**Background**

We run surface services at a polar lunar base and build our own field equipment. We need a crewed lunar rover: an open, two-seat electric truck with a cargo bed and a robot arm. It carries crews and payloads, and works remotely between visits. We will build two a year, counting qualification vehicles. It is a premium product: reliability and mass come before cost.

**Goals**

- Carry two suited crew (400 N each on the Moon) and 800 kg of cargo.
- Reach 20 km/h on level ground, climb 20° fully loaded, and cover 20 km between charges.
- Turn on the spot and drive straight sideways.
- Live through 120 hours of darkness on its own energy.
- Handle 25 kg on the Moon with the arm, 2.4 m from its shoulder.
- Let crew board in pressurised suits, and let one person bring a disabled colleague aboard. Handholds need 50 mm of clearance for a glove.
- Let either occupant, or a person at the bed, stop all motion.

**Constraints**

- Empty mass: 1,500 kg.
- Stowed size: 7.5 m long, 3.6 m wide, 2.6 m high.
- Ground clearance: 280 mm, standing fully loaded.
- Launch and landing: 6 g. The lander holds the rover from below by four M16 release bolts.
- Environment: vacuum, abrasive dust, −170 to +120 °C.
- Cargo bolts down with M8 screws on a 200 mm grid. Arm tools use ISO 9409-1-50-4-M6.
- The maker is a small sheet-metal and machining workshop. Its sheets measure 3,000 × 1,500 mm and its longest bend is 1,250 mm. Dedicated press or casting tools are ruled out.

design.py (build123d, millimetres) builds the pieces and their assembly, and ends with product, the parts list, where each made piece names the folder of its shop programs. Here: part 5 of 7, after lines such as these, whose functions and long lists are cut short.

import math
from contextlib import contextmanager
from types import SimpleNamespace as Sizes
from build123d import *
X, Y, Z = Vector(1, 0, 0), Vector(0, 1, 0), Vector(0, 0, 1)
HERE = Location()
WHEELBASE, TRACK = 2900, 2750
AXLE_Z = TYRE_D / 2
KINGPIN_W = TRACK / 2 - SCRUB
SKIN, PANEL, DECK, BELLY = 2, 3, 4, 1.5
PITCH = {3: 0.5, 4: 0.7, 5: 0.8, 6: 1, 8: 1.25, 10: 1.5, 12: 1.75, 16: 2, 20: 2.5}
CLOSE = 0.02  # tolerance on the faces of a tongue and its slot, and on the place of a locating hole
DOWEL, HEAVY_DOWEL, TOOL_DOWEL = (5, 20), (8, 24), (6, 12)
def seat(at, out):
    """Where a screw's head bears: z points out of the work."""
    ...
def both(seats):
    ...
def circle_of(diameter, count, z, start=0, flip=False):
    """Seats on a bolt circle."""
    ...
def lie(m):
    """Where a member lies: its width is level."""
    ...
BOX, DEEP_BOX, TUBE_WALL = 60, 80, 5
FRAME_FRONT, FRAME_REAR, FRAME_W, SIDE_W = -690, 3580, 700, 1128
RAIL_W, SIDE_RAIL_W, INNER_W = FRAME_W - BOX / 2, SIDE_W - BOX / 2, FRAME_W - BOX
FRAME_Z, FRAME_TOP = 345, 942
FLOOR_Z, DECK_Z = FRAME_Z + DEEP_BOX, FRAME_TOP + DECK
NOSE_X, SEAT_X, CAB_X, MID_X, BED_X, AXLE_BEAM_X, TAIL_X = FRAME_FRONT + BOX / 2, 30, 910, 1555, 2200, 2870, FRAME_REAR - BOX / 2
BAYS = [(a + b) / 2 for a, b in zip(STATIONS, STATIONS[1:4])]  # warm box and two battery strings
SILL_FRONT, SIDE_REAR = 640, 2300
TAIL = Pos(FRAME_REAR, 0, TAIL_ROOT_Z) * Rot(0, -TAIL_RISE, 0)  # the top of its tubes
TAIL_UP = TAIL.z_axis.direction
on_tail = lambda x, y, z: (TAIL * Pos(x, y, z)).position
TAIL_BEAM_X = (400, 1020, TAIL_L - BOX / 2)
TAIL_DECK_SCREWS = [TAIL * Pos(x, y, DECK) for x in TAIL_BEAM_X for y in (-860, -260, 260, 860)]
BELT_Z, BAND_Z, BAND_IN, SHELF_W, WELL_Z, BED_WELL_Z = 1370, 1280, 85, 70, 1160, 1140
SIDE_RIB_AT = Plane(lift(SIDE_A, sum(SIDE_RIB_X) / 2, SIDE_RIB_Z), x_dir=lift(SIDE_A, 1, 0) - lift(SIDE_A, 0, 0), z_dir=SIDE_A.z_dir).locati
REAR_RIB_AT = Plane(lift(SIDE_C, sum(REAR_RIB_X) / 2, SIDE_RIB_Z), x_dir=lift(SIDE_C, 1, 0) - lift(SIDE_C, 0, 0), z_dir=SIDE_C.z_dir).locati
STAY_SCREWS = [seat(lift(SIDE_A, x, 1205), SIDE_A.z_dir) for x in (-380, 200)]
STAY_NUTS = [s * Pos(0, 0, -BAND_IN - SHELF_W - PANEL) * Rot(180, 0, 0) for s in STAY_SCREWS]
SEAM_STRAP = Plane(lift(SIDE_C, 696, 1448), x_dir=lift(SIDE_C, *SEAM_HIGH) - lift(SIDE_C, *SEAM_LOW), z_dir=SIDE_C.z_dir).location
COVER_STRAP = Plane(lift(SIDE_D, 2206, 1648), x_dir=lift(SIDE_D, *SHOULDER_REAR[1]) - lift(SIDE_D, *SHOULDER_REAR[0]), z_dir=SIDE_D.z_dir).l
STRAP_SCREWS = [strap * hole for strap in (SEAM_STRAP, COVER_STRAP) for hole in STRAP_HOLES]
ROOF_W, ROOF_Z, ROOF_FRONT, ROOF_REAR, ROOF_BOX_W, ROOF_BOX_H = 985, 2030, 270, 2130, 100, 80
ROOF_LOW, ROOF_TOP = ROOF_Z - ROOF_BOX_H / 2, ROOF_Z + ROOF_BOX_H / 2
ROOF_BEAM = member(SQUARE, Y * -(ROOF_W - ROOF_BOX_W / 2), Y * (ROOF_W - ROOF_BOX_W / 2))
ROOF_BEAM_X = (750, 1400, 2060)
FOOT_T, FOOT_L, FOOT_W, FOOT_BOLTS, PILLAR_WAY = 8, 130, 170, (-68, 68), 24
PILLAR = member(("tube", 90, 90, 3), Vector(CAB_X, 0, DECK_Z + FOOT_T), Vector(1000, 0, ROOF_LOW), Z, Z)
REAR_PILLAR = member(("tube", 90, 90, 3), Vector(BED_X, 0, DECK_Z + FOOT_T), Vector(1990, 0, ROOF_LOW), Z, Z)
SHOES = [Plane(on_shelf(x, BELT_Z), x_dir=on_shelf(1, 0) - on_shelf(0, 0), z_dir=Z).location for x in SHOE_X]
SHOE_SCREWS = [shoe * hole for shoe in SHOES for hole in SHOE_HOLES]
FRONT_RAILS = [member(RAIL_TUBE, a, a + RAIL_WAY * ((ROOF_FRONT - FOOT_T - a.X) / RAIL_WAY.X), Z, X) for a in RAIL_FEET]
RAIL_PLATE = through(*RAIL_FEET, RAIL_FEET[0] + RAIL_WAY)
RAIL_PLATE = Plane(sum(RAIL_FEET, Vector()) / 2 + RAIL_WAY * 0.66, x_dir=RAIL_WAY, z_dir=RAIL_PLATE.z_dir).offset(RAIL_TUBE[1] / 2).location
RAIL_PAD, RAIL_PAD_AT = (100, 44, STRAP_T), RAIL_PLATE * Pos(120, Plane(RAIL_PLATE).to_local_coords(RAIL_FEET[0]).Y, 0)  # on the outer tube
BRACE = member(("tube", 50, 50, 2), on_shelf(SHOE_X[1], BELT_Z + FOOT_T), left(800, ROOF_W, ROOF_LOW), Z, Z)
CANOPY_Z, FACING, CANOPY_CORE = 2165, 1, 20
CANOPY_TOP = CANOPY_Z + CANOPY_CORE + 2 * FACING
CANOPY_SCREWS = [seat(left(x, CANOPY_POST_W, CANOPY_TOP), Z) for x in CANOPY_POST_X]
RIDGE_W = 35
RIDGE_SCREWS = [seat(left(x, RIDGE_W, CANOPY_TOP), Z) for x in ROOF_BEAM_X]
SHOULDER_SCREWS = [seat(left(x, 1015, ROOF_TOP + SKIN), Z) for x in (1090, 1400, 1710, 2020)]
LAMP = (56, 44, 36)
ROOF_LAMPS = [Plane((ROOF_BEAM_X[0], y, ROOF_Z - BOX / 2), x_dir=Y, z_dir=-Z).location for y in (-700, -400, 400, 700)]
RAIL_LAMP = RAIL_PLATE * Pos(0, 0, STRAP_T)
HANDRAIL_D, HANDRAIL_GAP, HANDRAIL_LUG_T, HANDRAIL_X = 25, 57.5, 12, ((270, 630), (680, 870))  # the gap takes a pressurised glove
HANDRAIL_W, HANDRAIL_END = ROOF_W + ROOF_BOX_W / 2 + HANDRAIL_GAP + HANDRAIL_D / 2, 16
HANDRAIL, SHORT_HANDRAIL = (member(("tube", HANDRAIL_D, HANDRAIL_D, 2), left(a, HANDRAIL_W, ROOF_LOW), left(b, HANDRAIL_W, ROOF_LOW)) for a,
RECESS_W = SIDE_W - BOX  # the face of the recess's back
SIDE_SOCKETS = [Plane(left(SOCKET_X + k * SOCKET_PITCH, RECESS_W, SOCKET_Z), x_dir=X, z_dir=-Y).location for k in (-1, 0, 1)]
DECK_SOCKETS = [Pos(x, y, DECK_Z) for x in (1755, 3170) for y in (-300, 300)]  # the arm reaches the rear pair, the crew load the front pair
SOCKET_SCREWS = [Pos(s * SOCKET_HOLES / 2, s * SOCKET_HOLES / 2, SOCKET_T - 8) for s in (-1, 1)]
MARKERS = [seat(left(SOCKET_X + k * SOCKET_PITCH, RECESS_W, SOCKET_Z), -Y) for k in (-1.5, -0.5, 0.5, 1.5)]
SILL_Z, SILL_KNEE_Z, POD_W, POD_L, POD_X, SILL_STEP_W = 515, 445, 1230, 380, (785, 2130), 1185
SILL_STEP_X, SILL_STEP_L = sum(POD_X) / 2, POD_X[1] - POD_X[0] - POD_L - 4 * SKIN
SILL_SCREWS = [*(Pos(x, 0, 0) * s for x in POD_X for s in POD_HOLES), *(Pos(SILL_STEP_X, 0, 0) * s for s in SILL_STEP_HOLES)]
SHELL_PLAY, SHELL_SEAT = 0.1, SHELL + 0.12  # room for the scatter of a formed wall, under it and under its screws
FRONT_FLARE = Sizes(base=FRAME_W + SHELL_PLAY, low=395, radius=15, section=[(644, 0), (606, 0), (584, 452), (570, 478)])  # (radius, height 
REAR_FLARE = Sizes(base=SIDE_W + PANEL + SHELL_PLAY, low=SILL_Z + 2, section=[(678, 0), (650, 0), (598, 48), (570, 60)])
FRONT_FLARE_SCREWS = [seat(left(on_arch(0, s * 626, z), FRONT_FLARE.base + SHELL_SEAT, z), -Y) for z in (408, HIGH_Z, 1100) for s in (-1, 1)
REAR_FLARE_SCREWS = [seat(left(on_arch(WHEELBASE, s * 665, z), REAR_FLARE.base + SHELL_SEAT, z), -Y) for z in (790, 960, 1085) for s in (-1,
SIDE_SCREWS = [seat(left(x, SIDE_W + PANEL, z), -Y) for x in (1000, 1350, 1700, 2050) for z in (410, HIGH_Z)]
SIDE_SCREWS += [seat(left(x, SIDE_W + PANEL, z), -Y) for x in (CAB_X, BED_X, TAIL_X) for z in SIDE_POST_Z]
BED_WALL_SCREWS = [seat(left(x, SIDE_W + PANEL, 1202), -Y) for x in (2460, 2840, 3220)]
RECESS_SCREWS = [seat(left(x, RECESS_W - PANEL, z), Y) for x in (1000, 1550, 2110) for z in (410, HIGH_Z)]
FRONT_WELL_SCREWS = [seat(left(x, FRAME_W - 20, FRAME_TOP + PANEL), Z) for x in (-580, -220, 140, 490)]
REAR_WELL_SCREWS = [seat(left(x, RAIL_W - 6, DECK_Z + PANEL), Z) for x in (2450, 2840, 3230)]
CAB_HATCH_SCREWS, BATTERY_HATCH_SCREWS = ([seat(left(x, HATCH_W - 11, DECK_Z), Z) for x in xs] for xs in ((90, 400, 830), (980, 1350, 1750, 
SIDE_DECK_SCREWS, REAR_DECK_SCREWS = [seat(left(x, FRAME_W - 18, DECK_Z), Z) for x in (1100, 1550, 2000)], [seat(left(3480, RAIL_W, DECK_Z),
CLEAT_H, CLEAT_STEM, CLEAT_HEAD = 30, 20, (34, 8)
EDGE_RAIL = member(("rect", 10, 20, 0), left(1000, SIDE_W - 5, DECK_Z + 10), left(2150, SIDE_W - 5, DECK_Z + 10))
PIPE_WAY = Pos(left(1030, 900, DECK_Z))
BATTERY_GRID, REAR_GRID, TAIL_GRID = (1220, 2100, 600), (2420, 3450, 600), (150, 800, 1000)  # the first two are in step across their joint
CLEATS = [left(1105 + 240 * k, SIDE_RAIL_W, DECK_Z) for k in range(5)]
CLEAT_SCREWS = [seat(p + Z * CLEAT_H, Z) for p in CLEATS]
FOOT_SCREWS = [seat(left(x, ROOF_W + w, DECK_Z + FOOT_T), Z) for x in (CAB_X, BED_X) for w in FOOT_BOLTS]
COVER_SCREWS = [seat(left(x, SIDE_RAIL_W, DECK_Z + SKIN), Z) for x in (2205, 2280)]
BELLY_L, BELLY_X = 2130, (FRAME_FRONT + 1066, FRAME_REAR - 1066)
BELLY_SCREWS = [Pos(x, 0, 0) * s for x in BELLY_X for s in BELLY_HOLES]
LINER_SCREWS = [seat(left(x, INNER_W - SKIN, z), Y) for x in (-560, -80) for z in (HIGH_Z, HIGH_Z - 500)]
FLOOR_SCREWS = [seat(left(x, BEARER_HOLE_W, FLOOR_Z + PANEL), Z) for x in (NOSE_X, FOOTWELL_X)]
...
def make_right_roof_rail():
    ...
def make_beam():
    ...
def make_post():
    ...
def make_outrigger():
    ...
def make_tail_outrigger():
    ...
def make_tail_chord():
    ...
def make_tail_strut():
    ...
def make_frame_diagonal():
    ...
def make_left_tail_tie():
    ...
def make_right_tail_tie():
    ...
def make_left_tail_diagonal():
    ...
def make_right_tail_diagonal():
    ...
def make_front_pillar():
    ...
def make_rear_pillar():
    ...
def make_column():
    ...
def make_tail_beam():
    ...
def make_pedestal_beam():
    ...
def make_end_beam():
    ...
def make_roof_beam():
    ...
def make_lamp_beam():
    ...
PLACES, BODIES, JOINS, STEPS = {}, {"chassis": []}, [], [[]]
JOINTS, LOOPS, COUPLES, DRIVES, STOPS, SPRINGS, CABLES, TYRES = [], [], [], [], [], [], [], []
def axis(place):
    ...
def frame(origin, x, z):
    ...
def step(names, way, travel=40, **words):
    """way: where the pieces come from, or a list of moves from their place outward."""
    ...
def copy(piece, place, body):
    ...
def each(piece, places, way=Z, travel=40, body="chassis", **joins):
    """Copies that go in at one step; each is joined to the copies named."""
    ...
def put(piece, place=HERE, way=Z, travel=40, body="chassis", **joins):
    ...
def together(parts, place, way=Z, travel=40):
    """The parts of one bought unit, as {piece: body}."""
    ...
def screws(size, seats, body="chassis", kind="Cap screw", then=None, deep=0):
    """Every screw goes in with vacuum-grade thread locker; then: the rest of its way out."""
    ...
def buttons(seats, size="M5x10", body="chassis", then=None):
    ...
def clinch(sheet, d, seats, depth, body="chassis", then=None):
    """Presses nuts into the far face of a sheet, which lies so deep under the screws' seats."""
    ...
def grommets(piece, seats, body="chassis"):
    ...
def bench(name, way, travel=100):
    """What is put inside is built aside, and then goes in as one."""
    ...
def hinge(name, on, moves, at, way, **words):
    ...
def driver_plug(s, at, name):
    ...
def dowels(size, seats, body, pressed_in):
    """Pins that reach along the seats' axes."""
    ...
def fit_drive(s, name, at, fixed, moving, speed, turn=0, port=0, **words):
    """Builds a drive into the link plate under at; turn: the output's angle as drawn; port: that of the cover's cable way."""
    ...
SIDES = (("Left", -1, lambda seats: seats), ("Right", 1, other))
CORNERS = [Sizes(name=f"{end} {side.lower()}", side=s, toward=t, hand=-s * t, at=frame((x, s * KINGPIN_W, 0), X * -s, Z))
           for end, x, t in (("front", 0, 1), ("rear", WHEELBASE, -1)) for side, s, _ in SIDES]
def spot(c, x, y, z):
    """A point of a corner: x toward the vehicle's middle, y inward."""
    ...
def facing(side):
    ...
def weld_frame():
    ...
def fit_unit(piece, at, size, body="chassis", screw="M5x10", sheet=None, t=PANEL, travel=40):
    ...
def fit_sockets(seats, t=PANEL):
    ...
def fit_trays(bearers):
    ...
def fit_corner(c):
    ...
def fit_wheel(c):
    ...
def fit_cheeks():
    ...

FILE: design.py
def fit_step():
    at = frame(STEP_PIVOT - Y * STEP_SEAT_W, X, -Y)
    plunger = STEP_PIN * Rot(180, 0, 0) * Pos(0, 0, PLUNGER_L)
    with bench("step drive", -X):
        put("Step drive bracket", at)
        output = fit_drive(MEDIUM, "step", at, "chassis", "step arm", 20, 90 + STEP_ARM_LEAN, range=[0, STEP_RANGE])
        arm = put("Step arm", output, -Y, body="step arm")
        screws("M5x12", [output * p for p in output_seats(MEDIUM, STEP_ARM_T - 5.5)[::2]], "step arm")
    screws("M8x16", STEP_BRACKET_SCREWS[:2], deep=BOX)
    with bench("folding step", -X, 300):
        skin = put("Step skin", body="step")
        clinch(skin, 5, feet(LIGHT_BAR, LIGHT), UNIT_FOOT + PANEL, "step")
        clinch(skin, 5, GUARD_SCREWS, SKIN + PANEL, "step")
        sides = [put("Driven step side", Pos(0, STEP_SIDE - ENTRY_W, 0), -Y, body="step", weld=skin)]
        tread = put("Step tread", HERE, X, 100, "step", weld=sides)
        sides.append(put("Idle step side", Pos(0, ENTRY_W, 0), Y, body="step", weld=[skin, tread]))
        catch = put("Step stop", STEP_PIN * Pos(-2 * STEP_ARM_END, STEP_ARM_END + STEP_STOP_D / 2, STEP_FLOAT) * Rot(180, 0, 0), Y, body="step", weld=sides[0])  # at this, the plunger finds its hole
        fit_unit("Light bar", LIGHT_BAR, LIGHT, "step")
        put("Nose guard", NOSE_GUARD, axis(NOSE_GUARD), body="step")
        buttons(GUARD_SCREWS, "M5x8", "step")
        for side, (_, s, of) in zip(sides, SIDES):
            each("Step pad", of(STEP_PADS), Y * s, body="step", weld=side)
            put("Side guard", Pos(0, (2 * ENTRY_W + SKIN) * (s > 0), 0), Y * s, body="step")
            buttons(of(SIDE_GUARD_SCREWS), "M5x8", "step")
    journal = output * Pos(0, 0, STEP_ARM_T)
    put("Step journal", journal, -Y, 20, "step arm")
    screws("M5x30", [journal * p for p in output_seats(MEDIUM, STEP_SIDE + 2 * STEP_FLOAT + STEP_FLANGE[1])[1::2]], "step arm")
    with bench("step plunger", Y, 40):
        case, pin = together({"Plunger body": "step arm", "Plunger pin": "step pin"}, plunger)
        put("Plunger nut", plunger * Pos(0, 0, STEP_ARM_T - PLUNGER_L), -Y, 40, "step arm")
    middle = STEP_PIVOT + Y * STEP_IDLE_W
    with bench("step hinge", -Y):
        bracket = put("Step idle bracket", frame(middle - Y * LINK_T / 2, X, -Y))
        put("Hinge bush", seat(middle, Y), Y, 25, press=bracket)
    screws("M8x16", STEP_BRACKET_SCREWS[2:], deep=BOX)
    put(f"Pivot bolt {HINGE_PIN_L}", seat(middle - Y * HINGE_PIN_L / 2, -Y), -Y, 45, "step")
    put("Lock nut M12", seat(STEP_PIVOT + Y * ENTRY_W, Y), Y, 20, "step")
    JOINTS.append({"name": "step pin", "type": "slide", "on": "step arm", "moves": "step pin", "at": plunger.position, "axis": Y, "range": [0, PLUNGER_TRAVEL], "holds_by": [pin, case]})
    hinge("step release", "step arm", "step", journal.position, -Y, range=[0, STEP_RANGE], after={"step pin": PLUNGER_TRAVEL}, holds_by=[pin, sides[0]])
    STOPS.extend({"joint": "step pin", "at": end, "between": [pin, case]} for end in (0, PLUNGER_TRAVEL))
    STOPS.extend({"joint": joint, "at": STEP_RANGE, "between": [sides[0], "Step stop-1"]} for joint in ("step", "step release"))
    STOPS.append({"joint": "step release", "at": 0, "between": [catch, arm]})


def fit_socket(at, sheet, t):
    clinch(sheet, 6, [at * p for p in SOCKET_SCREWS], SOCKET_SCREWS[0].position.Z + t)
    put("Payload socket", at, axis(at))
    screws("M6x25", [at * p for p in SOCKET_SCREWS])

def fit_floors():
    for side, s, of in SIDES:
        shift = lambda w: Pos(0, 2 * w * (s > 0), 0)
        put("Footwell liner", shift(INNER_W - SKIN / 2), Z, 560)
        buttons(of(LINER_SCREWS), then=Z * 600)
        with bench(f"{side.lower()} recess", [Y * -s * 65, Z * 560]):
            back = put("Recess back", shift(RECESS_W - PANEL / 2))
            put("Recess hood", shift(RECESS_W + (BOX - 1) / 2), Y * s, weld=back)
            for at in SIDE_SOCKETS:
                fit_socket(at if s < 0 else frame(of([at])[0].position, Z, Y), back, PANEL)
            each("Marker lamp", of(MARKERS), Y * s, press=back)
        buttons(of(RECESS_SCREWS), then=Z * 600)
    with bench("footwell", [X * -8, Z * 520]):
        put("Footwell")
        grommets("Panel grommet", KICK_WAYS)
    buttons(both(FLOOR_SCREWS) + KICK_SCREWS)
    for side, s, of in SIDES:
        with bench(f"{side.lower()} side deck", Z):
            deck = put("Side deck", HERE if s < 0 else Pos(0, 0, FRAME_TOP + DECK_Z) * Rot(180, 0, 0))
            put("Edge rail", of([lie(EDGE_RAIL)])[0], weld=deck)
            grommets("Deck grommet", of([PIPE_WAY]))
    with bench("rear deck", Z):
        deck = put("Rear deck")
        clinch(deck, 8, grid(*REAR_GRID), DECK)
        for at in DECK_SOCKETS[2:]:
            fit_socket(at, deck, DECK)
    buttons(both(SIDE_DECK_SCREWS + REAR_DECK_SCREWS))
    each("Cleat", both([Pos(p) for p in CLEATS]))
    screws("M8x40", both(CLEAT_SCREWS))
    with bench("tail deck", TAIL_UP):
        clinch(put("Tail deck", TAIL), 8, [TAIL * p for p in grid(*TAIL_GRID, DECK, ())], DECK)
        grommets("Deck grommet", [PEDESTAL, TAIL * LOCK_WAY])
    buttons(TAIL_DECK_SCREWS)
    each("Cleat", TAIL_CLEATS, TAIL_UP)
    screws("M8x40", [p * Pos(0, 0, CLEAT_H) for p in TAIL_CLEATS])
    with bench("ramp", TAIL_UP):
        half = put("Rescue ramp", RAMP)
        put("Rescue ramp", RAMP * Rot(0, 0, 180), -Y, weld=half)
        put("Ramp hook", RAMP, TAIL_UP, weld=half)
    each("Wing screw", RAMP_SCREWS, TAIL_UP, 20)


def fit_stop(at):
    put("Stop button", at, Z, 60)
    put("Stop button ring", at * Pos(0, 0, -PANEL) * Rot(180, 0, 0), -Z, 50)


def fit_skin():
    for side, s, of in SIDES:
        out = Y * s
        with bench(f"{side.lower()} front well", Z):
            well = put(f"{side} front well")
            clinch(well, 6, of(SHOE_SCREWS), FOOT_T + SKIN + PANEL)
            clinch(well, 5, of(FRONT_FLARE_SCREWS[-2:]), SHELL_PLAY + SHELL_SEAT + PANEL)
            clinch(well, 5, of(DISPLAY_FOOT_SCREWS), DECK + PANEL)
        buttons(of(FRONT_WELL_SCREWS))
        with bench(f"{side.lower()} rear well", Z):
            clinch(put(f"{side} rear well"), 5, of(BED_WALL_SCREWS), 2 * PANEL)
            fit_stop(of([BED_STOP])[0])
        buttons(of(REAR_WELL_SCREWS), "M5x12")
        put("Front flare", flare_place(FRONT_FLARE, 0, s), [out * 100, X * -10, out * 400])  # it passes ahead of the sill rail
        buttons(of(FRONT_FLARE_SCREWS))
        each("Panel stay", of([p * Pos(0, 0, -SKIN) * Rot(180, 0, 0) for p in STAY_SCREWS]), axis(of(STAY_SCREWS)[0]))
        buttons(of(STAY_NUTS))
        with bench(f"{side.lower()} display", Z):
            put(f"{side} display bracket")
            put("Display", Pos(DISPLAY_X, s * DISPLAY_W, DISPLAY_Z), X)
            buttons(of(DISPLAY_SCREWS))
        buttons(of(DISPLAY_FOOT_SCREWS))
        with bench(f"{side.lower()} cab side", out, 300):
            panel = put(f"{side} cab side")
            for rib, at in (("Side rib", SIDE_RIB_AT), ("Rear rib", REAR_RIB_AT)):
                put(rib, of([at])[0], out, weld=panel)
            each("Flare tab", of(FLARE_TABS), out, glue=panel)
        buttons(of(STAY_SCREWS))
        with bench(f"{side.lower()} body side", out, 300):
            clinch(put(f"{side} body side"), 5, of(REAR_FLARE_SCREWS), SHELL_PLAY + SHELL_SEAT + PANEL)
        buttons(of(SIDE_SCREWS + BED_WALL_SCREWS))
        put("Rear flare", flare_place(REAR_FLARE, WHEELBASE, s), out, 100)
        buttons(of(REAR_FLARE_SCREWS))
        for k, x in enumerate(POD_X):
            with bench(f"{side.lower()} sill pod {k + 1}", out, 100):
                at = Pos(x, 0, 0) * facing(s)
                pod = put("Sill pod", at)
                for end in (-POD_L / 2 - SKIN, POD_L / 2):
                    put("Sill pod end", at * Pos(end, 0, 0), X * -s * math.copysign(1, end), weld=pod)
        put("Sill step", Pos(SILL_STEP_X, 0, 0) * facing(s), out, 100)
        buttons(of(SILL_SCREWS))


def fit_hatches():
    with bench("battery hatch", [Z * 200, X * 1500]):
        hatch = put("Battery hatch")
        for at in DECK_SOCKETS[:2]:
            fit_socket(at, hatch, DECK)
        clinch(hatch, 8, grid(*BATTERY_GRID), DECK)
        clinch(hatch, 8, feet(WINCH, WINCH_BOX), UNIT_FOOT + DECK)
        grommets("Deck grommet", [WINCH_WAY])
        fit_unit("Winch", WINCH, WINCH_BOX, screw="M8x16")
    with bench("cab hatch", [Z * 200, X * 2500]):
        hatch = put("Cab hatch")
        clinch(hatch, 5, CONSOLE_SCREWS, PANEL + DECK)
        grommets("Deck grommet", [CONSOLE_WAY])
        with bench("console", Z):
            fit_unit("Joystick", JOYSTICK, JOYSTICK_BOX, sheet=put("Console"))
            for at in CAB_STOPS:
                fit_stop(at)
        buttons(CONSOLE_SCREWS)
    buttons(both(CAB_HATCH_SCREWS + BATTERY_HATCH_SCREWS), then=X * 2800 + Z * 200)
    for k, at in enumerate(SEATS):
        with bench(f"seat {k + 1}", [Z * 200, X * 2500]):
            shell = put("Seat", at)
            for s in (-1, 1):
                put("Seat gusset", at * Pos(0, s * SEAT_W / 2 - PANEL * (s < 0), 0), Y * s, weld=shell)
            each("Seat rail", SEAT_RAILS[2 * k:2 * k + 2], -Z)
            buttons([at * p for p in SEAT_HOLES], "M8x25")
            put("Lap belt", at)
            buttons([at * p for p in BELT_HOLES], "M8x25")
    for bosses, then in zip(SEAT_BOSSES, (None, X * 2000 + Z * 600)):
        buttons([p * Pos(0, 0, SEAT_RAIL_T) for p in bosses], "M8x40", then=then)


def fit_cab():
    with bench("cab frame", Z, 500):
        rails = [put("Left roof rail")]
        beams = [put("Roof beam" if k else "Lamp beam", Pos(x, 0, ROOF_Z) * lie(ROOF_BEAM), Y, weld=rails) for k, x in enumerate(ROOF_BEAM_X)]
        rails.append(put("Right roof rail", HERE, Y, weld=beams))
        for x, beam in zip(ROOF_BEAM_X, beams):
            each("Ridge post", [Pos(x, s * RIDGE_W, ROOF_Z + BOX / 2) for s in (-1, 1)], weld=beam)
        for rail, (side, s, of) in zip(rails, SIDES):
            for name, m in (("Front pillar", PILLAR), ("Rear pillar", REAR_PILLAR)):
                pillar = put(name, Pos(0, s * ROOF_W, 0) * lie(m), -Z, weld=rail)
                put("Pillar foot", Pos(m.a.X, s * ROOF_W, DECK_Z), -Z, weld=pillar)
            node = put("Rail node", Pos(ROOF_FRONT, s * ROOF_W, ROOF_Z), -X, weld=rail)
            tubes = [put(f"{side} {name} rail tube", of([lie(m)])[0], -X, weld=node) for name, m in zip(("inner", "outer"), FRONT_RAILS[::-1])]
            brace = put(f"{side} brace", of([lie(BRACE)])[0], -Z, weld=rail)
            for shoe, partners in zip(of(SHOES), (tubes, brace)):
                put("Rail shoe", shoe, -Z, weld=partners)
            put("Rail plate", of([RAIL_PLATE])[0], Y * s, weld=tubes)
            put("Rail pad", of([RAIL_PAD_AT])[0], Y * s, weld=tubes[1])
            each("Canopy post", [Pos(p.position.X, p.position.Y, ROOF_TOP) for p in of(CANOPY_SCREWS)], weld=rail)
            for name, m in (("Short handrail", SHORT_HANDRAIL), ("Handrail", HANDRAIL)):
                ends = (m.a.X + HANDRAIL_END, m.b.X - HANDRAIL_END)
                lugs_on = each("Handrail lug", [frame((x - s * HANDRAIL_LUG_T / 2, s * HANDRAIL_W, ROOF_LOW), Y * s, X * s) for x in ends], Y * s, weld=rail)
                put(name, of([lie(m)])[0], -X, m.b.X - m.a.X + 20, weld=lugs_on)
        for at in both([RAIL_LAMP]) + ROOF_LAMPS:
            fit_unit("Lamp", at, LAMP)
    screws("M8x20", both(FOOT_SCREWS), then=X * 1500 + Z * 1200)
    screws("M6x20", both(SHOE_SCREWS))
    for side, s, of in SIDES:
        put(f"{side} post cover", HERE, Y * s, 100)
        buttons(of(COVER_SCREWS), "M5x12")
        put(f"{side} shoulder panel", HERE, Y * s, 100)
        buttons(of(SHOULDER_SCREWS))
        for at in of([SEAM_STRAP, COVER_STRAP]):
            put("Seam strap", at, -axis(at), 12)
        buttons(of(STRAP_SCREWS), "M5x8")


def sandwich(name, at, core, inserts, body, flipped=False):
    """Two facings bonded on a core with potted inserts; at is the underside."""
    level = lambda z, t: at * Pos(0, 0, z + t * flipped) * Rot(180 * flipped, 0, 0)
    under = put(f"{name} facing", level(0, FACING), body=body)
    middle = put(f"{name} core", level(FACING, core), axis(at), body=body, glue=under)
    each(f"{name} insert", [at * Pos(x, y, FACING) for x, y in inserts], axis(at), body=body, glue=middle)
    return put(f"{name} facing", level(FACING + core, FACING), axis(at), body=body, glue=middle)


def fit_puller(name, at, drawn, **words):
    """Screws a pin puller into its fork; drawn: how far its pin is pulled."""
    case, pin, ends = copy("Pin puller", at, "chassis"), copy("Lock pin", at * Pos(0, 0, drawn), f"{name} pin"), [-drawn, LOCK_STROKE - drawn]
    step([case, pin], axis(at), 70)
    JOINTS.append({"name": name, "type": "slide", "on": "chassis", "moves": f"{name} pin", "at": at.position, "axis": axis(at), "range": ends, **words})
    STOPS.extend({"joint": name, "at": end, "between": [pin, case]} for end in ends)
    DRIVES.append({"joint": name, "by": [case, pin], "rated": 150, "peak": 250, "speed": 10})


def fit_roof():
    drive_at = frame(SOLAR_AXIS - Y * SOLAR_W, -Z, -Y)
    idle = SOLAR_AXIS + Y * (SOLAR_W - LINK_T / 2)
    for side, s, of in SIDES:
        with bench(f"{side.lower()} canopy", Z):
            holes = [(p.position.X, p.position.Y) for p in of(CANOPY_HOLES + [ANTENNA])]
            top = sandwich("Canopy", Pos(0, 0, CANOPY_Z), CANOPY_CORE, holes, "chassis", s > 0)
            put("Radiator", Pos(sum(RADIATOR[0]) / 2, s * sum(RADIATOR[1]) / 2, CANOPY_TOP), glue=top)
            put("Antenna", of([ANTENNA])[0])
            buttons([of([ANTENNA])[0] * Pos(0, 0, CANOPY_Z - CANOPY_TOP) * Rot(180, 0, 0)], "M8x35")
            with bench(f"{side.lower()} panel hinge", Z):
                if s < 0:
                    put("Panel drive bracket", drive_at)
                    output = fit_drive(MEDIUM, "solar panel", drive_at, "chassis", "solar panel", 10, 90 + SOLAR_OPEN, range=[-SOLAR_OPEN, 90 - SOLAR_OPEN])
                else:
                    bracket = put("Panel idle bracket", frame(idle - Y * LINK_T / 2, -Z, -Y))
                    put("Hinge bush", seat(idle, Y), Y, 25, press=bracket)
            buttons(of(SOLAR_FOOT_SCREWS), "M8x40")
        buttons(of(CANOPY_SCREWS + RIDGE_SCREWS), "M8x35")
    with bench("solar wing", [Y * -5, SOLAR.x_axis.direction * 200]):
        under = SOLAR * Pos(0, 0, -SOLAR_DROP - SOLAR_T)
        top = sandwich("Panel", under, SOLAR_CORE, WING_HOLES, "solar panel")
        each("Solar laminate", [under * Pos(LAMINATE_X, y, SOLAR_T) for y in LAMINATE_Y], axis(SOLAR), body="solar panel", glue=top)
        for name, y in zip(("Driven panel arm", "Idle panel arm"), SOLAR_ARM_Y):
            put(name, SOLAR * frame((0, y + LINK_T / 2, 0), X, -Y), axis(SOLAR), body="solar panel")
        buttons([under * seat((x, y, 0), -Z) for x, y in WING_HOLES if y], "M8x30", "solar panel")
        tongue = put("Wing tongue", SOLAR * frame((0, WING_TONGUE / 2, 0), X, -Y), -axis(SOLAR), body="solar panel")
        buttons([under * Pos(x, 0, SOLAR_T) for x in WING_TONGUE_SCREWS], "M8x30", "solar panel")
    screws("M5x20", [output * p for p in output_seats(MEDIUM, LINK_T)], "solar panel")
    put(f"Pivot bolt {HINGE_PIN_L}", seat(idle + Y * HINGE_PIN_L / 2, Y), Y, 45, "solar panel")
    fork = put("Wing fork", WING_FORK_AT)
    buttons(both(WING_FORK_SCREWS), "M8x35")
    fit_puller("panel lock", WING_PIN, LOCK_STROKE, after={"solar panel": -SOLAR_OPEN})
    STOPS.append({"joint": "solar panel", "at": -SOLAR_OPEN, "between": [tongue, fork]})


def fit_link(name, root, at, start, length, end, holder):
    """A carbon tube between the root plate at at and the plate of the next drive, whose seat it returns."""
    along, far = at.x_axis.direction, at * Pos(length, 0, (ROOT_T + LINK_T) / 2) * Rot(0, 0, 180)
    plug = lambda x, way: at * frame((x, 0, ROOT_T / 2), Y, X * way)
    with bench(name, axis(at)):
        ends = []
        for piece, place, holds, x, way in ((root, at, "Tube plug", start, 1), (holder, far, "End plug", length - end, -1)):
            with bench(f"{name} {piece.lower()}", along, 110):
                put(piece, place, body=name)
                ends.append(put(holds, plug(x, way), along * way, body=name))
                screws("M8x30", [plug(x, way) * Pos(p, 0, PLUG_FLOOR) for p in PLUG_SCREWS], name)
            if way > 0:
                pipe = put(f"{name.capitalize()} tube", plug(x, 1) * Pos(0, 0, PLUG_FLANGE), along, 110, name)
                if name == "forearm":
                    put("Lock collar", LOCK_COLLAR, along, 220, name, glue=pipe)
        JOINS.extend([pipe, plugged, "glue"] for plugged in ends)
        buttons([at_end * p for at_end in (plug(start, 1), plug(length - end, -1)) for p in TUBE_SCREWS], "M6x10", name)
    return far


def fit_launch_lock():
    way = axis(LOCK_AXIS)
    put("Lock fork", LOCK_BASE, TAIL_UP.cross(way).normalized() * math.copysign(1, TAIL_UP.cross(way).Y), 150)
    screws("M8x20", LOCK_SCREWS)
    fit_puller("launch lock", LOCK_AXIS, 0)


def fit_wrist(name, output, carrier, moving, **words):
    """Screws a foot on an output and builds the next drive across it."""
    at = output * frame((WRIST_SEAT, 0, WRIST_FOOT_T + WRIST_RISE_Z), -Z, X)
    with bench(f"{name} bracket", axis(output), 20):
        dowels(DOWEL, [output * Pos(WRIST_SEAT - LINK_T / 2, y, WRIST_FOOT_T - DOWEL[1] / 2) for y in WRIST_DOWELS], carrier, put("Wrist foot", output, body=carrier))
        put("Wrist plate", at, axis(output), body=carrier)
        screws("M6x16", [output * seat((WRIST_SEAT - LINK_T / 2, y, 6.5), -Z) for y in WRIST_SCREWS], carrier)
    screws("M4x16", [output * p for p in output_seats(SMALL, WRIST_FOOT_T)], carrier)
    return at, fit_drive(SMALL, name, at, carrier, moving, 15, port=WRIST_PORT, **words)


def fit_arm():
    unlocked, lifted = {"launch lock": LOCK_STROKE}, {"launch lock": LOCK_STROKE, "shoulder": 10}
    with bench("pedestal", TAIL_UP):
        base = put("Pedestal base", PEDESTAL)
        column = put("Column", lie(COLUMN), weld=base)
        put("Column ring", TURRET * Pos(0, 0, -LINK_T - COLUMN_RING_T), weld=column)
    screws("M8x20", PEDESTAL_SCREWS)
    with bench("turret drive", Z, 180):
        put("Turret plate", TURRET)
        foot = fit_drive(LARGE, "turret", TURRET, "chassis", "turret", 10, range=[-180, 180], after=lifted)
    screws("M8x25", [TURRET * p for p in circle_of(COLUMN_PCD, 6, 0)])
    shoulder = foot * frame((0, -SHOULDER_SEAT, LINK_T + SHOULDER_RISE), -Z, -Y)
    with bench("shoulder bracket", Z):
        dowels(HEAVY_DOWEL, [foot * Pos(x, LINK_T / 2 - SHOULDER_SEAT, LINK_T - HEAVY_DOWEL[1] / 2) for x in SHOULDER_DOWELS], "turret", put("Shoulder foot", foot, body="turret"))
        put("Shoulder plate", shoulder, body="turret")
        screws("M8x25", [foot * seat((x, LINK_T / 2 - SHOULDER_SEAT, 8.5), -Z) for x in KNUCKLE_SCREWS], "turret")
    screws("M6x16", [foot * p for p in output_seats(LARGE, LINK_T - 6.5)], "turret")
    upper = fit_drive(HEAVY, "shoulder", shoulder, "turret", "upper arm", 10, 90 - SHOULDER_DROP, range=[0, 180 + 2 * SHOULDER_DROP], after=unlocked)
    fit_unit("Camera mast", foot * MAST, MAST_BOX, "turret", "M5x16")
    with bench("upper arm and elbow", axis(upper)):
        elbow = fit_link("upper arm", "Upper arm root", upper, TONGUES["shoulder"], UPPER_ARM, TONGUES["elbow"], "Elbow plate")
        hub = fit_drive(LARGE, "elbow", elbow, "upper arm", "forearm", 10, 180 - ELBOW_FOLD, range=[0, 2 * ELBOW_FOLD], after=lifted)
    screws("M8x35", [upper * p for p in output_seats(HEAVY, ROOT_T)], "upper arm")
    put("Elbow hub", hub, axis(hub), body="forearm")
    fore = hub * Pos(0, 0, ELBOW_HUB)
    with bench("forearm and wrist", axis(fore)):
        pitch = fit_link("forearm", "Forearm root", fore, TONGUES["forearm"], FOREARM, TONGUES["wrist"], "Pitch plate")
        output = fit_drive(SMALL, "wrist pitch", pitch, "forearm", "wrist one", 15, -90 - WRIST_RISE, range=[WRIST_RISE - 120, WRIST_RISE + 120])
        yaw, output = fit_wrist("wrist yaw", output, "wrist one", "wrist two", turn=-90, range=[-120, 120])
        roll, output = fit_wrist("wrist roll", output, "wrist two", "hand", range=[-180, 180])
        ahead = axis(output)
        adapter = put("Tool flange", output, ahead, body="hand")
        dowels(TOOL_DOWEL, [output * SENSOR_PIN * Pos(0, 0, TOOL_FLANGE_T - TOOL_DOWEL[1] / 2)], "hand", adapter)
        screws("M4x10", [output * p for p in output_seats(SMALL, TOOL_FLANGE_T - 4.5)], "hand")
        sensor = output * Pos(0, 0, TOOL_FLANGE_T)
        put("Force sensor", sensor, ahead, body="hand")
        screws("M5x16", [sensor * p for p in circle_of(SENSOR_PCD, 4, 6)], "hand")
        back, face = sensor * Pos(0, 0, SENSOR_L), sensor * Pos(0, 0, SENSOR_L + TOOL_END + TOOL_L)
        camera = back * Pos(0, 0, TOOL_END) * CAMERA
        with bench("tool case", ahead):
            case = put("Tool case", back * Pos(0, 0, TOOL_END), body="hand")
            clinch(case, 5, feet(camera, CAMERA_BOX), UNIT_FOOT + PANEL, "hand", ahead * TOOL_L)
            rear = put("Tool back", back, -ahead, body="hand", weld=case)
            put("Tool face", face, ahead, body="hand", weld=case)
            put("Tool spigot", back, ahead, TOOL_L + 20, "hand", press=rear)
            dowels(TOOL_DOWEL, [back * TOOL_PIN * Pos(0, 0, TOOL_END) * Rot(180, 0, 0)], "hand", rear)
        screws("M6x16", [back * p for p in circle_of(TOOL_PCD, 4, TOOL_END, 45)], "hand")
        fit_unit("Latch head", face * Pos(0, 0, TOOL_END), LATCH_BOX, "hand")
        fit_unit("Tool camera", camera, CAMERA_BOX, "hand")
    screws("M6x90", [fore * p for p in output_seats(LARGE, ROOT_T)], "forearm")
    fit_launch_lock()
    return Sizes(foot=foot, shoulder=shoulder, upper=upper, elbow=elbow, fore=fore, pitch=pitch, yaw=yaw, roll=roll, face=face, tool=face * Pos(0, 0, TOOL_END + LATCH_BOX[2]))


def build():
    bearers = weld_frame()
    fit_sockets([c.socket for c in CORNERS])
    fit_trays(bearers)
    for c in CORNERS:
        fit_corner(c)
    fit_cheeks()
    fit_step()
    fit_floors()
    fit_skin()
    fit_cab()
    fit_roof()
    fit_hatches()
    arm = fit_arm()
    each("Belly shield", [Pos(x, 0, 0) * Rot(0, 0, 180 * k) for k, x in enumerate(BELLY_X)], -Z)
    buttons(both(BELLY_SCREWS))
    for c in CORNERS:
        fit_wheel(c)
    return arm


def copies(piece, shape):
    return [place * shape for place in PLACES[piece]]


def made(folder, material, finish, **words):
    return {"folder": folder, "material": material, "finish": finish, **words}


def bought(name, material, finish, grams, **words):
    return {"bought": name, "material": material, "finish": finish, "grams": grams, **words}


def close_faces(*points):
    """The tolerances of a tongue or its slot, by a point on each face."""
    return {"features": [{"at": list(p), "place": CLOSE} for p in points]}


def threads(seats, d, depth, pitch=None, male=False):
    return [{"male": male, "d": d, "pitch": pitch or PITCH[d], "from": s.position, "to": s.position - axis(s) * depth} for s in seats]


# The harness
TRUNK_W, OUTBOARD_W, TRUNK_Z, LANE, BOX_LANES = 614, 730, 560, 15, {}  # beside the batteries the trunks lie outboard of the posts, so that the boxes lift out
PARTED = None  # where a lead ends at a socket, and goes on from its plug


def cable(d, *way):
    """A cable round these corners; a name among them is the body that carries what follows."""
    body, corners = "chassis", []
    for k, item in enumerate(way):
        if item is PARTED:
            cable(d, *way[:k])
            return cable(d, *way[k + 1:])
        if isinstance(item, str):
            body = item
        else:
            corners.append((body, item.position if isinstance(item, Location) else Vector(item)))
    runs = [b - a for (_, a), (_, b) in zip(corners, corners[1:])]
    slopes = [0, *(math.tan(math.radians(a.get_angle(b) / 2)) for a, b in zip(runs, runs[1:])), 0]
    room = [0.96 * run.length / max(slopes[k] + slopes[k + 1], 1e-6) for k, run in enumerate(runs)]
    points = [[*corners[0], runs[0].normalized()]]
    for k, (body, p) in enumerate(corners[1:-1], 1):
        back = max(min(6 * d, room[k - 1], room[k]) * slopes[k], 1)
        points += [[body, p + run.normalized() * back * sense, run.normalized()] for run, sense in ((runs[k - 1], -1), (runs[k], 1))]
    CABLES.append({"d": d, "finish": "black rubber", "through": [*points, [*corners[-1], runs[-1].normalized()]]})


def plug(name, which=None, k=0):
    """A plug on a board, or the terminal face of a bought unit."""
    if name in PLUGS:
        return (PLACES[name][k] * Pos(*PLUGS[name][which], CARD_T + PLUG_H)).position
    return PLACES[name][k].position + Z * (WARM_UNITS[name][1] if name in WARM_UNITS else INERTIAL_BOX)[2]


def drive_contactor(k, x, y):
    """A terminal on its top."""
    return Vector(BAYS[0], 0, TRAY_Z) + DRIVE_CONTACTORS[k].position + Vector(y, x, CONTACTOR[1][2])


def joint_fuse(name):
    return plug("Joint fuse board", name)


def house_fuse(name):
    return plug("House fuse board", name)


def jumper(d, a, b, z):
    """From one plug up, across at the height z over the tray's floor, and down to another."""
    cable(d, a, Vector(a.X, a.Y, TRAY_Z + z), Vector(b.X, b.Y, TRAY_Z + z), b)

def from_box(end, y, source):
    """From a plug or a unit in the warm box through the next free contacts of a socket in its front (-1) or rear (1) wall."""
    n = BOX_LANES[end, y] = BOX_LANES.get((end, y), -1) + 1
    lane = Y.rotate(Axis.X, (30 if abs(y) == TRAY_WAYS[-2] else 72) * n) * (0 if abs(y) == TRAY_WAYS[-1] else 15)
    hole, out = Vector(BAYS[0] + end * TRAY_L / 2, y, TRAY_Z + TRAY_WAY_Z) + lane, X * end
    start = plug(source) + out * (-50 + 6 * n) + Y * (y / 10) if isinstance(source, str) else source
    return [start, Vector(start.X, start.Y, hole.Z), hole - out * 60, hole - out * SOCKET_BACK, PARTED, hole + out * PLUG_END, hole + out * (PLUG_END + 40 + 4 * n)]


def trunk(side, lane, x, source):
    """From the warm box back along a frame rail."""
    way, z = from_box(1, side * TRAY_WAYS[-2], source), TRUNK_Z + LANE * lane
    return [*way, Vector(way[-1].X, side * 420, way[-1].Z), Vector(way[-1].X, side * 560, z), *along_rail(side, z, way[-1].X, x)]


def along_rail(side, z, x0, x1):
    behind = SIDE_REAR - 30
    return [Vector(x, side * w, z) for x, w in ((x0, OUTBOARD_W), *([(behind, OUTBOARD_W), (behind, TRUNK_W), (x1, TRUNK_W)] if x1 > behind else [(x1, OUTBOARD_W)]))]


def port(s, at, turn=0, y=0, out=32):
    """The way in through the side of a drive's cover."""
    return [at * Rot(0, 0, turn) * Pos(s.tail.cover / 2 + r, y, s.port_z) for r in (out, -10)]


def hollow(s, at, body, moving, turn=0):
    """From a driver out of its cover and back through the hollow shaft."""
    behind, clocked = s.end_z - 23, at * Rot(0, 0, turn)
    cable(5, body, port(s, at, turn, -3.5)[1], driver_plug(s, clocked, "bus out"))
    return [body, *port(s, at, turn, -3.5)[::-1], clocked * Pos(s.tail.cover / 2 + 32, -3.5, behind), at * Pos(0, -3, behind), moving]


def lay_supply():
    for k, x in enumerate(BAYS[1:]):
        on = lambda *p: Vector(x, 0, STRING_Z) + Vector(p)
        poles, (relay, fuse) = [m.position.Y + s * (POLE[1] + 14) for m, s in ((MODULES[0], -1), (MODULES[-1], 1))], (CONTACTOR[0].position, FUSE[0].position)
        top = MODULE[2] + 7
        cable(10, on(POLE[0], poles[1], top), on(POLE[0], 440, top), on(fuse.X + 30, 440, top), on(fuse.X + 30, fuse.Y, 110), on(fuse.X + 30, fuse.Y, FUSE[1][2]))
        cable(10, on(fuse.X - 30, fuse.Y, FUSE[1][2]), on(fuse.X - 30, fuse.Y, 125), on(relay.X + 5, relay.Y - 18, 125), on(relay.X + 5, relay.Y - 18, CONTACTOR[1][2]))
        cable(10, on(POLE[0] - 14, poles[0] + 14, top), on(relay.X - 20, poles[0] + 14, top), on(relay.X - 20, relay.Y - 18, top), on(relay.X - 20, relay.Y - 18, CONTACTOR[1][2]))
        monitor = lambda which: plug("Battery monitor", which, k)
        loom = [on(MONITOR.position.X, y, top + 16) for y in (MONITOR.position.Y - 70, *(m.position.Y + 40 for m in MODULES[::-1]))]  # each module's tap, thermistor and heater
        for a in map(monitor, ("taps", "probes", "heater")):
            cable(4, a, Vector(a.X, a.Y, loom[0].Z), loom[0])
        cable(7, loom[0], loom[-1])
        for p in loom[1:]:
            cable(4, p, p - Y * 40, Vector(p.X, p.Y - 40, STRING_Z + MODULE[2]))
        jumper(3, monitor("supply"), on(fuse.X - 38, fuse.Y, FUSE[1][2]), 70)
        jumper(3, monitor("contactor"), on(relay.X + 26, relay.Y, CONTACTOR[1][2]), 100)
        studs = [drive_contactor(0, -18, 12 * (2 * k - 1)), plug("Power distributor", f"minus {k + 1}")]
        fork = Vector(studs[1].X - 100, studs[1].Y + 30 * k, TRAY_Z + 100)
        for stud in studs:
            cable(7, fork, Vector(stud.X, stud.Y, fork.Z), stud)
        for d, source, end, dz in ((13, fork, on(relay.X + 20, relay.Y + 18, CONTACTOR[1][2]), 5), (4, plug("Vehicle computer", "can", k), monitor("bus"), -10)):
            way, socket = from_box(1, 0, source), on(-TRAY_L / 2, TRAY_WAYS[-1], TRAY_WAY_Z + dz)
            across, beside = way[-1] + X * (30 - 22 * k), socket - X * 22
            if k:  # it passes outboard of the front string, and enters its plug from the side
                reach = [Vector(across.X, OUTBOARD_W, TRUNK_Z + dz), Vector(beside.X + 28, OUTBOARD_W, TRUNK_Z + dz), Vector(beside.X + 28, INNER_W, beside.Z), beside + Y * 112, beside + Y * TRAY_WAY / 2]
            else:
                reach = [Vector(across.X, socket.Y, socket.Z), socket - X * PLUG_END]
            cable(d, *way[:-1], across, *reach, PARTED, socket + X * SOCKET_BACK, Vector(end.X, end.Y, socket.Z), end)


def lay_warm_box():
    branch = lambda which: plug("Power distributor", which)
    links = [(8, branch(name.lower()), plug(name)) for name in ("Joint bus converter", "House converter", "Solar regulator")]
    links += [(8, branch(f"wheel {k + 1}"), plug("Wheel inverter", "supply", k)) for k in range(4)]
    links += [(7, plug(name) + Vector(-80, 12 * s, 0), fuse(pole)) for name, fuse in (("Joint bus converter", joint_fuse), ("House converter", house_fuse)) for pole, s in (("plus", -1), ("minus", 1))]
    links += [(4, plug("Vehicle computer", "can", k % 2), plug("Wheel inverter", "bus", k)) for k in range(4)] + [(4, plug("Vehicle computer", "can"), branch("bus"))]
    links += [(5, house_fuse(name.lower()), plug(name)) for name in ("Perception computer", "Radio")] + [(4, plug("Vehicle computer", "can", 1), house_fuse("bus"))]
    for k, s in enumerate((-1, 1)):
        computer = lambda which: plug("Vehicle computer", which, k)
        links += [(5, house_fuse(f"computer {k + 1}"), computer("supply")), (5, house_fuse(f"inertial unit {k + 1}"), plug("Inertial unit", k=k)),
                  (4, computer("joint"), joint_fuse("bus")), (4, computer("link"), plug("Perception computer") + Y * 70 * s)]
        jumper(7, drive_contactor(0, 20, 12 * s), drive_contactor(1, -20, 12 * s), 100)
        jumper(7, drive_contactor(1, 20, 12 * s), branch(f"plus {k + 1}"), 108 + 8 * k)
        jumper(3, drive_contactor(k, 0, 22), branch(f"contactor {k + 1}"), 92)
    jumper(5, drive_contactor(0, -28, 0), branch("strings"), 124)
    jumper(5, house_fuse("joint heaters"), joint_fuse("heaters"), 96)  # 24 V to the heaters, and 48 V back to the coils of the stop relays
    for k, heater in enumerate(PLACES["Box heater"]):
        a, b = house_fuse(f"box heater {k + 1}"), heater * Pos(0, 0, HEATER[2])
        cable(3, a, Vector(a.X, a.Y, b.position.Z), b * Pos(0, 0, 40), b)
    for n, (d, a, b) in enumerate(links):
        jumper(d, a, b, 105 + 4 * n)
    jumper(4, *(plug("Vehicle computer", "crew", k) for k in (0, 1)), 100)
    for k in range(4):  # the tails of each wheel's lead
        for which in ("brake", "resolver"):
            a, b = plug("Wheel inverter", which, k), plug("Wheel inverter", "motor", k)
            cable(4, a, a + Z * 40, b + Z * 60)


def lay_corner(c):
    n, point, front = c.name, lambda *p: spot(c, *p), c.toward > 0
    (x, level), face = CORNER_SOCKET, KINGPIN_W - FRAME_W
    through_socket = lambda z: [point(x, KINGPIN_W - TRUNK_W - 4 * front, z), point(x, face + SOCKET_BACK, z), PARTED, point(x, face - PLUG_END, z), point(x, INNER_PIVOT, z)]
    arm = lambda z: [f"{n} upper arm", point(x, 400, z), point(180, 325, z), point(50, 180, z)]
    hub, high, low = c.wheel_at * Pos(0, 0, HUB_SEAT), level + 9, level - 9
    way = from_box(-c.toward, c.side * TRAY_WAYS[-1], plug("Wheel inverter", "motor", 2 * (not front) + (c.side > 0)))
    reach = [Vector(way[-1].X, c.side * (TRUNK_W + 4), high)] if front else along_rail(c.side, high, way[-1].X, point(x, 0, 0).X)[:-1]
    lead = port(HUB, hub, out=70)
    cable(12, *way, *reach, *through_socket(high), *arm(high), f"{n} knuckle", point(0, 90, STAY_WAY_Z), point(0, lead[0].position.Y * -c.side + KINGPIN_W, STAY_WAY_Z),
          lead[0].position + Z * (STAY_WAY_Z - AXLE_Z), *lead)
    if front:
        way = from_box(-1, c.side * TRAY_WAYS[-2], joint_fuse(f"{n} steering"))
        way += [Vector(way[-1].X - 30, c.side * 420, low), Vector(way[-1].X - 30, c.side * (TRUNK_W + 4), low)]
    else:
        way = trunk(c.side, (low - TRUNK_Z) / LANE, point(x, 0, 0).X, joint_fuse(f"{n} steering"))[:-1]
    cable(6, *way, *through_socket(low), *arm(low)[:-1], point(88, 215, low), f"{n} upright", point(68, 128, low), point(68, 128, 460), point(52, 76, STEER_Z + LARGE.port_z), *port(LARGE, frame(point(0, 0, STEER_Z), Y * -c.side, Z), y=3.5, out=28))


def lay_nose(side, s, of):
    def along_floor(k, x, source="Perception computer"):
        way, (_, y, z) = from_box(-1, s * TRAY_WAYS[-2], source), KICK_WAYS[s > 0].position
        lane = Vector(0, y, z) + Y.rotate(Axis.X, 72 * k) * 8
        return [*way, Vector(way[-1].X, way[-1].Y, lane.Z), lane + X * way[-1].X, lane + X * x]

    radar, scanner, lamp = (of([p])[0] for p in (RADAR * Pos(60, 0, 0), SCANNER, RAIL_LAMP))
    way = along_floor(0, -590)
    cable(5, *way, Vector(-590, radar.position.Y, radar.position.Z), radar)
    way = along_floor(1, -605)
    cable(5, *way, Vector(-605, way[-1].Y, 985), Vector(-700, way[-1].Y, 985), scanner.position - Z * 55, scanner)
    way = along_floor(2, DISPLAY_X)
    cable(5, *way, Vector(DISPLAY_X, way[-1].Y, DISPLAY_Z - DISPLAY[2] / 2))
    way, behind, up = along_floor(3, -300, house_fuse(f"{side} rail lamp")), lamp * Pos(0, 0, -28), lamp.x_axis.direction
    cable(4, *way, Vector(-300, way[-1].Y, WELL_Z + 40), Vector(-300, s * 760, WELL_Z + 40), Vector(-300, s * 760, 1425), behind.position - up * 480, behind, lamp)
    way = along_floor(4, -620, joint_fuse("step") if s < 0 else house_fuse("light bar"))
    if s < 0:
        lead = port(MEDIUM, frame(STEP_PIVOT - Y * STEP_SEAT_W, X, -Y), y=3.5, out=60)
        cable(6, *way, Vector(-620, lead[0].position.Y, STEP_PIVOT.Z), lead[1])
    else:
        y = STEP_IDLE_W - 72
        under_tread = [NOSE_GUARD * Pos(-y, -down, -PANEL - 5) for down in (GUARD_SPAN[1], 80)]
        cable(5, *way, Vector(-620, y, STEP_PIVOT.Z), STEP_PIVOT + Y * y, "step", *under_tread, LIGHT_BAR * Pos(0, 0, -45), LIGHT_BAR)


def lay_roof(side, s, of):
    def up_the_pillar(k, source, y):
        way, lane = from_box(1, s * TRAY_WAYS[-2], source), Vector(6.5 * (k < 4), 0, 0).rotate(Axis.Z, 90 * k)
        across, z, w = Vector(lane.Y, 0, lane.X), 760 + LANE * k, s * ROOF_W
        x = way[-1].X - 15
        return [*way[:-1], way[-1] - X * 15, Vector(x, way[-1].Y, z), Vector(x, s * 880, z), Vector(CAB_X, w, z) + lane, Vector(CAB_X, w, DECK_Z + 30) + lane, Vector(PILLAR.b.X, w, ROOF_LOW - 30) + lane,
                Vector(PILLAR.b.X, w, ROOF_Z + lane.X) + lane, Vector(ROOF_BEAM_X[0], w, ROOF_Z) + across, Vector(ROOF_BEAM_X[0], y, ROOF_Z) + across]

    for k, lamp in enumerate(p for p in ROOF_LAMPS if p.position.Y * s > 0):
        cable(4, *up_the_pillar(2 * k, house_fuse(f"{side} roof lamps"), lamp.position.Y), lamp)
    hole, z = s * -CANOPY_CABLE_HOLE[1], CANOPY_TOP + 20
    way, foot = up_the_pillar(1, "Radio", hole), of([ANTENNA])[0].position + Z * 12
    cable(4, *way, Vector(way[-1].X, hole, z), Vector(850, hole, z - 14), Vector(850, s * 880, z - 14), Vector(foot.X, s * 880, z - 14), foot + Y * s * 16)
    out_of_box, (x, y, _), low = Pos(BAYS[0], 0, TRAY_Z) * PIPE_PORTS[s > 0], of([PIPE_WAY])[0].position, CANOPY_TOP + SKIN + 2.5
    way = [out_of_box.position - Vector(110, 0, TRAY_WAY_Z - EVAPORATOR[2]), out_of_box * Pos(0, 0, -110), out_of_box * Pos(0, 0, 40), out_of_box.position + Vector(40, 0, 240)]
    way += [Vector(way[-1].X, y, way[-1].Z), Vector(x, y, way[-1].Z), Vector(x, y, DECK_Z + 50), Vector(CAB_X + 30, s * 930, DECK_Z + 180), Vector(PILLAR.b.X + 15, s * 928, ROOF_LOW), Vector(PILLAR.b.X + 15, s * 900, ROOF_TOP + 40)]
    coil = [(850, 120), (RADIATOR[0][1] - 60, 120), (RADIATOR[0][1] - 60, 440), (RADIATOR[0][0] + 60, 440), (RADIATOR[0][0] + 60, 760), (RADIATOR[0][1] - 60, 760)]
    cable(5, *way, Vector(CANOPY_CABLE_HOLE[0] + 7, hole, ROOF_TOP + 40), Vector(CANOPY_CABLE_HOLE[0] + 7, hole, z), *(Vector(x, s * w, low) for x, w in coil))  # the heat pipe's two lines in one sleeve
    way = up_the_pillar(3, joint_fuse("solar panel") if s < 0 else "Solar regulator", hole)
    way.append(Vector(way[-1].X, hole, z + 4))
    if s < 0:
        lead = port(MEDIUM, frame(SOLAR_AXIS - Y * SOLAR_W, -Z, -Y), y=3.5, out=28)
        cable(6, *way, Vector(lead[0].position.X, lead[0].position.Y + 40, z + 4), *lead)
    else:
        on_panel = lambda x, y, high=4: SOLAR * Pos(x, y, high - SOLAR_DROP)
        cable(6, *way, Vector(SOLAR_X - 50, hole, z + 4), SOLAR_AXIS + Vector(-50, hole, 0), "solar panel", on_panel(130, hole, 10), on_panel(LAMINATE_X - LAMINATE[0] / 2, hole))
        for a, b in zip(LAMINATE_Y, LAMINATE_Y[1:]):
            cable(3, "solar panel", on_panel(LAMINATE_X, a + LAMINATE[1] / 2, 2), on_panel(LAMINATE_X, b - LAMINATE[1] / 2, 2))
        way, puller, lane = up_the_pillar(4, house_fuse("panel lock"), hole), WING_PIN * Pos(0, 0, PULLER_END), RADIATOR[1][0] - 9
        over_canopy = [Vector(x, y, CANOPY_TOP + high) for x, y, high in ((way[-1].X, hole, 16), (800, lane, 2), (1700, lane, 2), (1740, 100, 12), (puller.position.X, 170, 12))]
        cable(3, *way, *over_canopy, puller * Pos(0, 0, 45), puller)


def lay_arm(arm):
    def along_link(at, start, end, far, y):
        high, low = ROOT_T / 2 + PLUG_WAY, -LINK_T / 2 - PLUG_WAY
        return [at * Pos(0, y, high), at * Pos(start + 100, y, high), far * Pos(end + 100, -y, low), far * Pos(end - 19, -y, low)]

    def to_driver(at, start, end, size, far):
        return [*along_link(at, start, end, far, -3), *port(size, far, y=3.5, out=end - 19 - size.tail.cover / 2)]

    def across_wrist(output, at, out=24):
        return [output * Pos(0, 0, out - 3), *(at * Rot(0, 0, a) * Pos(SMALL.tail.cover / 2 + out, 0, z) for a, z in ((55, -75), (90, SMALL.port_z)))]

    def into_shaft(s, at, corner, moving):
        """From beside a drive round behind its cover, and into its hollow shaft."""
        x, y, _ = (at.inverse() * corner).position
        return [corner, at * Pos(x, y, s.end_z - 20), at * Pos(0, 3, s.end_z - 20), moving]

    def to_pedestal(lane, source, x):
        side = Y * 12 * (lane - 9)
        under_tail = [on_tail(along, TURRET_AT[1] + 170, -BOX - 36) + side for along in (200, TAIL_BEAM_X[1] + 40)]  # between the tie and the diagonal
        return [*trunk(-1, lane, FRAME_REAR - 100, source), Vector(FRAME_REAR + 60, -TRUNK_W, 800) + side, *under_tail, PEDESTAL * Pos(x, 0, -100), PEDESTAL * Pos(x, 0, 14)]

    # The 48 V bus, from driver to driver
    lead = port(LARGE, TURRET, y=3.5)
    cable(6, *to_pedestal(8, joint_fuse("arm"), 0), lead[0].position - Z * 36, *lead)
    cable(6, *hollow(LARGE, TURRET, "chassis", "turret"), arm.foot * Pos(0, -3, LINK_T + 12), *port(HEAVY, arm.shoulder, y=3.5, out=28))
    cable(6, *hollow(HEAVY, arm.shoulder, "turret", "upper arm"), *to_driver(arm.upper, TONGUES["shoulder"], TONGUES["elbow"], LARGE, arm.elbow))
    cable(6, *hollow(LARGE, arm.elbow, "upper arm", "forearm"), *to_driver(arm.fore, TONGUES["forearm"], TONGUES["wrist"], SMALL, arm.pitch))
    pitched, yawed = (at * Pos(0, 0, SMALL.out_z) for at in (arm.pitch, arm.yaw))
    cable(6, *hollow(SMALL, arm.pitch, "forearm", "wrist one"), *across_wrist(pitched, arm.yaw), *port(SMALL, arm.yaw, WRIST_PORT, 3.5, 28))
    cable(6, *hollow(SMALL, arm.yaw, "wrist one", "wrist two", WRIST_PORT), *across_wrist(yawed, arm.roll), *port(SMALL, arm.roll, WRIST_PORT, 3.5, 28))

    # 24 V and Ethernet, beside the bus: one lead to the camera mast, and one to the tool
    cable(5, *from_box(1, -TRAY_WAYS[-2], "Perception computer")[:4])
    rise = lambda x: [TURRET * Pos(x, 3, LARGE.end_z - 12), "turret", arm.foot * Pos(x, 3, LINK_T + 14)]
    cable(5, *to_pedestal(9, house_fuse("camera mast"), -6), *rise(-3), arm.foot * MAST * Pos(0, MAST_BOX[1] / 2 + 40, 14), arm.foot * MAST * Pos(0, MAST_BOX[1] / 2, 14))
    upper, fore = along_link(arm.upper, TONGUES["shoulder"], TONGUES["elbow"], arm.elbow, 3), along_link(arm.fore, TONGUES["forearm"], TONGUES["wrist"], arm.pitch, 3)
    one, two = across_wrist(pitched, arm.yaw, 32), across_wrist(yawed, arm.roll, 32)
    cable(5, *to_pedestal(10, house_fuse("tool"), 6), *rise(3), *into_shaft(HEAVY, arm.shoulder, arm.shoulder * Pos(SHOULDER_RISE - 14, 12, HEAVY.end_z + 40), "upper arm"),
          *upper[:-1], *into_shaft(LARGE, arm.elbow, upper[-1], "forearm"), *fore[:-1], *into_shaft(SMALL, arm.pitch, fore[-1], "wrist one"),
          *one[:-1], *into_shaft(SMALL, arm.yaw, one[-1], "wrist two"), *two[:-1], *into_shaft(SMALL, arm.roll, two[-1], "hand"),
          arm.roll * Pos(0, 3, SMALL.out_z + TOOL_FLANGE_T), arm.face * Pos(0, 0, TOOL_END))
    camera = arm.face * Pos(0, 0, -TOOL_L) * CAMERA
    cable(4, "hand", arm.face * Pos(-20, 0, TOOL_END), arm.face * Pos(-20, 0, CAMERA.position.Z - TOOL_L), camera)
    cable(3, "hand", arm.face * Pos(TOOL_WAY / 2 - 2, 0, TOOL_END), arm.face * Pos(TOOL_WAY / 2 - 2, 0, -TOOL_L - TOOL_END - SENSOR_L / 2))
    puller = LOCK_AXIS * Pos(0, 0, PULLER_END)
    cable(3, *to_pedestal(11, house_fuse("launch lock"), 0)[:-2], TAIL * LOCK_WAY * Pos(0, 0, -100), TAIL * LOCK_WAY * Pos(0, 0, 25), puller * Pos(0, 0, 25), puller)


def lay_stop_loop():
    """One ring through all four buttons, with two cores for each channel."""
    cab, bed = [p.position - Z * STOP_BODY for p in CAB_STOPS], [p.position - Z * STOP_BODY for p in both([BED_STOP])]
    down = lambda x, z: [Vector(x, 0, DECK_Z + 60), Vector(x, 0, z)]
    under = lambda p, x: [p + X * x, p + Vector(x, 0, -30), Vector(p.X + x, math.copysign(720, p.Y), p.Z - 30), Vector(p.X + x, math.copysign(720, p.Y), TRUNK_Z + 7 * LANE)]
    way, x = from_box(-1, 0, plug("Power distributor", "stop loop")), CONSOLE_WAY.position.X
    cable(5, *way, Vector(way[-1].X, 0, 765), *down(x, 765)[::-1], cab[0] - Vector(5, 0, 60), cab[0] - X * 5)
    cable(5, cab[0] + X * 5, cab[0] + Vector(5, 0, -30), cab[1] - Vector(5, 0, 30), cab[1] - X * 5)
    cable(5, cab[1] + X * 5, cab[1] + Vector(5, 0, -60), *down(x + 8, 750), Vector(CAB_X - 42, 0, 750), Vector(CAB_X - 42, -560, 750), *along_rail(-1, TRUNK_Z + 7 * LANE, CAB_X - 42, bed[0].X - 5), *under(bed[0], -5)[::-1])
    cable(5, *under(bed[0], 5), *under(bed[1], 5)[::-1])
    cable(5, *trunk(1, 7, bed[1].X - 5, plug("Power distributor", "stop loop")), *under(bed[1], -5)[::-1])


def lay_cables(arm):
    lay_supply()
    lay_warm_box()
    for c in CORNERS:
        lay_corner(c)
    for side, s, of in SIDES:
        lay_nose(side.lower(), s, of)
        lay_roof(side.lower(), s, of)
        lamps = [p * Pos(0, 0, -18) for p in of(MARKERS)]
        cable(4, *trunk(s, 2, lamps[0].position.X, house_fuse(f"{side.lower()} markers")), lamps[0] * Pos(0, 0, -60), lamps[0])
        for a, b in zip(lamps, lamps[1:]):
            cable(3, a, a * Pos(0, 0, -25), b * Pos(0, 0, -25), b)
    lay_stop_loop()
    way, x = from_box(-1, 0, plug("Vehicle computer", "crew")), CONSOLE_WAY.position.X - 8
    cable(5, *way, Vector(way[-1].X, 0, 780), Vector(x, 0, 780), Vector(x, 0, DECK_Z + 60), JOYSTICK.position - Z * 60, JOYSTICK)
    way, (x, y, _) = from_box(1, 0, joint_fuse("winch")), WINCH_WAY.position
    cable(7, *way, Vector(way[-1].X, y, 790), Vector(x, y, 790), Vector(x, y, DECK_Z + WINCH_BOX[2] / 2), WINCH * Pos(-WINCH_BOX[0] / 2, 0, WINCH_BOX[2] / 2))
    lay_arm(arm)


if __name__ == "__main__":
    arm = build()
    lay_cables(arm)
    assembly = Compound(children=[
        *copies("Left lower rail", make_left_lower_rail()),  # Left lower rail
        *copies("Right lower rail", make_right_lower_rail()),  # Right lower rail
        *copies("Left upper rail", make_left_upper_rail()),  # Left upper rail
        *copies("Right upper rail", make_right_upper_rail()),  # Right upper rail
        *copies("Left sill rail", make_left_sill_rail()),  # Left sill rail
        *copies("Right sill rail", make_right_sill_rail()),  # Right sill rail
        *copies("Left side rail", make_left_side_rail()),  # Left side rail
        *copies("Right side rail", make_right_side_rail()),  # Right side rail
        *copies("Left roof rail", make_left_roof_rail()),  # Left roof rail
        *copies("Right roof rail", make_right_roof_rail()),  # Right roof rail
        *copies("Bearer", make_bearer()),  # Bearer
        *copies("Tray bearer", make_tray_bearer()),  # Tray bearer
        *copies("Nose bearer", make_nose_bearer()),  # Nose bearer
        *copies("Beam", make_beam()),  # Beam
        *copies("Seat beam", make_seat_beam()),  # Seat beam
        *copies("Cab beam", make_cab_beam()),  # Cab beam
        *copies("Post", make_post()),  # Post
        *copies("Nose post", make_nose_post()),  # Nose post
        *copies("Side post", make_side_post()),  # Side post
        *copies("Outrigger", make_outrigger()),  # Outrigger
        *copies("Pillar outrigger", make_pillar_outrigger()),  # Pillar outrigger
        *copies("Tail outrigger", make_tail_outrigger()),  # Tail outrigger
        *copies("Tail chord", make_tail_chord()),  # Tail chord
        *copies("Tail strut", make_tail_strut()),  # Tail strut
        *copies("Frame diagonal", make_frame_diagonal()),  # Frame diagonal
        *copies("Left tail tie", make_left_tail_tie()),  # Left tail tie
        *copies("Right tail tie", make_right_tail_tie()),  # Right tail tie
        *copies("Left tail diagonal", make_left_tail_diagonal()),  # Left tail diagonal
        *copies("Right tail diagonal", make_right_tail_diagonal()),  # Right tail diagonal
        *copies("Front pillar", make_front_pillar()),  # Front pillar
        *copies("Rear pillar", make_rear_pillar()),  # Rear pillar
        *copies("Column", make_column()),  # Column
        *copies("Tail beam", make_tail_beam()),  # Tail beam
        *copies("Pedestal beam", make_pedestal_beam()),  # Pedestal beam
        *copies("End beam", make_end_beam()),  # End beam
        *copies("Roof beam", make_roof_beam()),  # Roof beam
        *copies("Lamp beam", make_lamp_beam()),  # Lamp beam
        *copies("Edge rail", make_edge_rail()),  # Edge rail
        *copies("Seat rail", make_seat_rail()),  # Seat rail
        *copies("Frame boss", make_frame_boss()),  # Frame boss
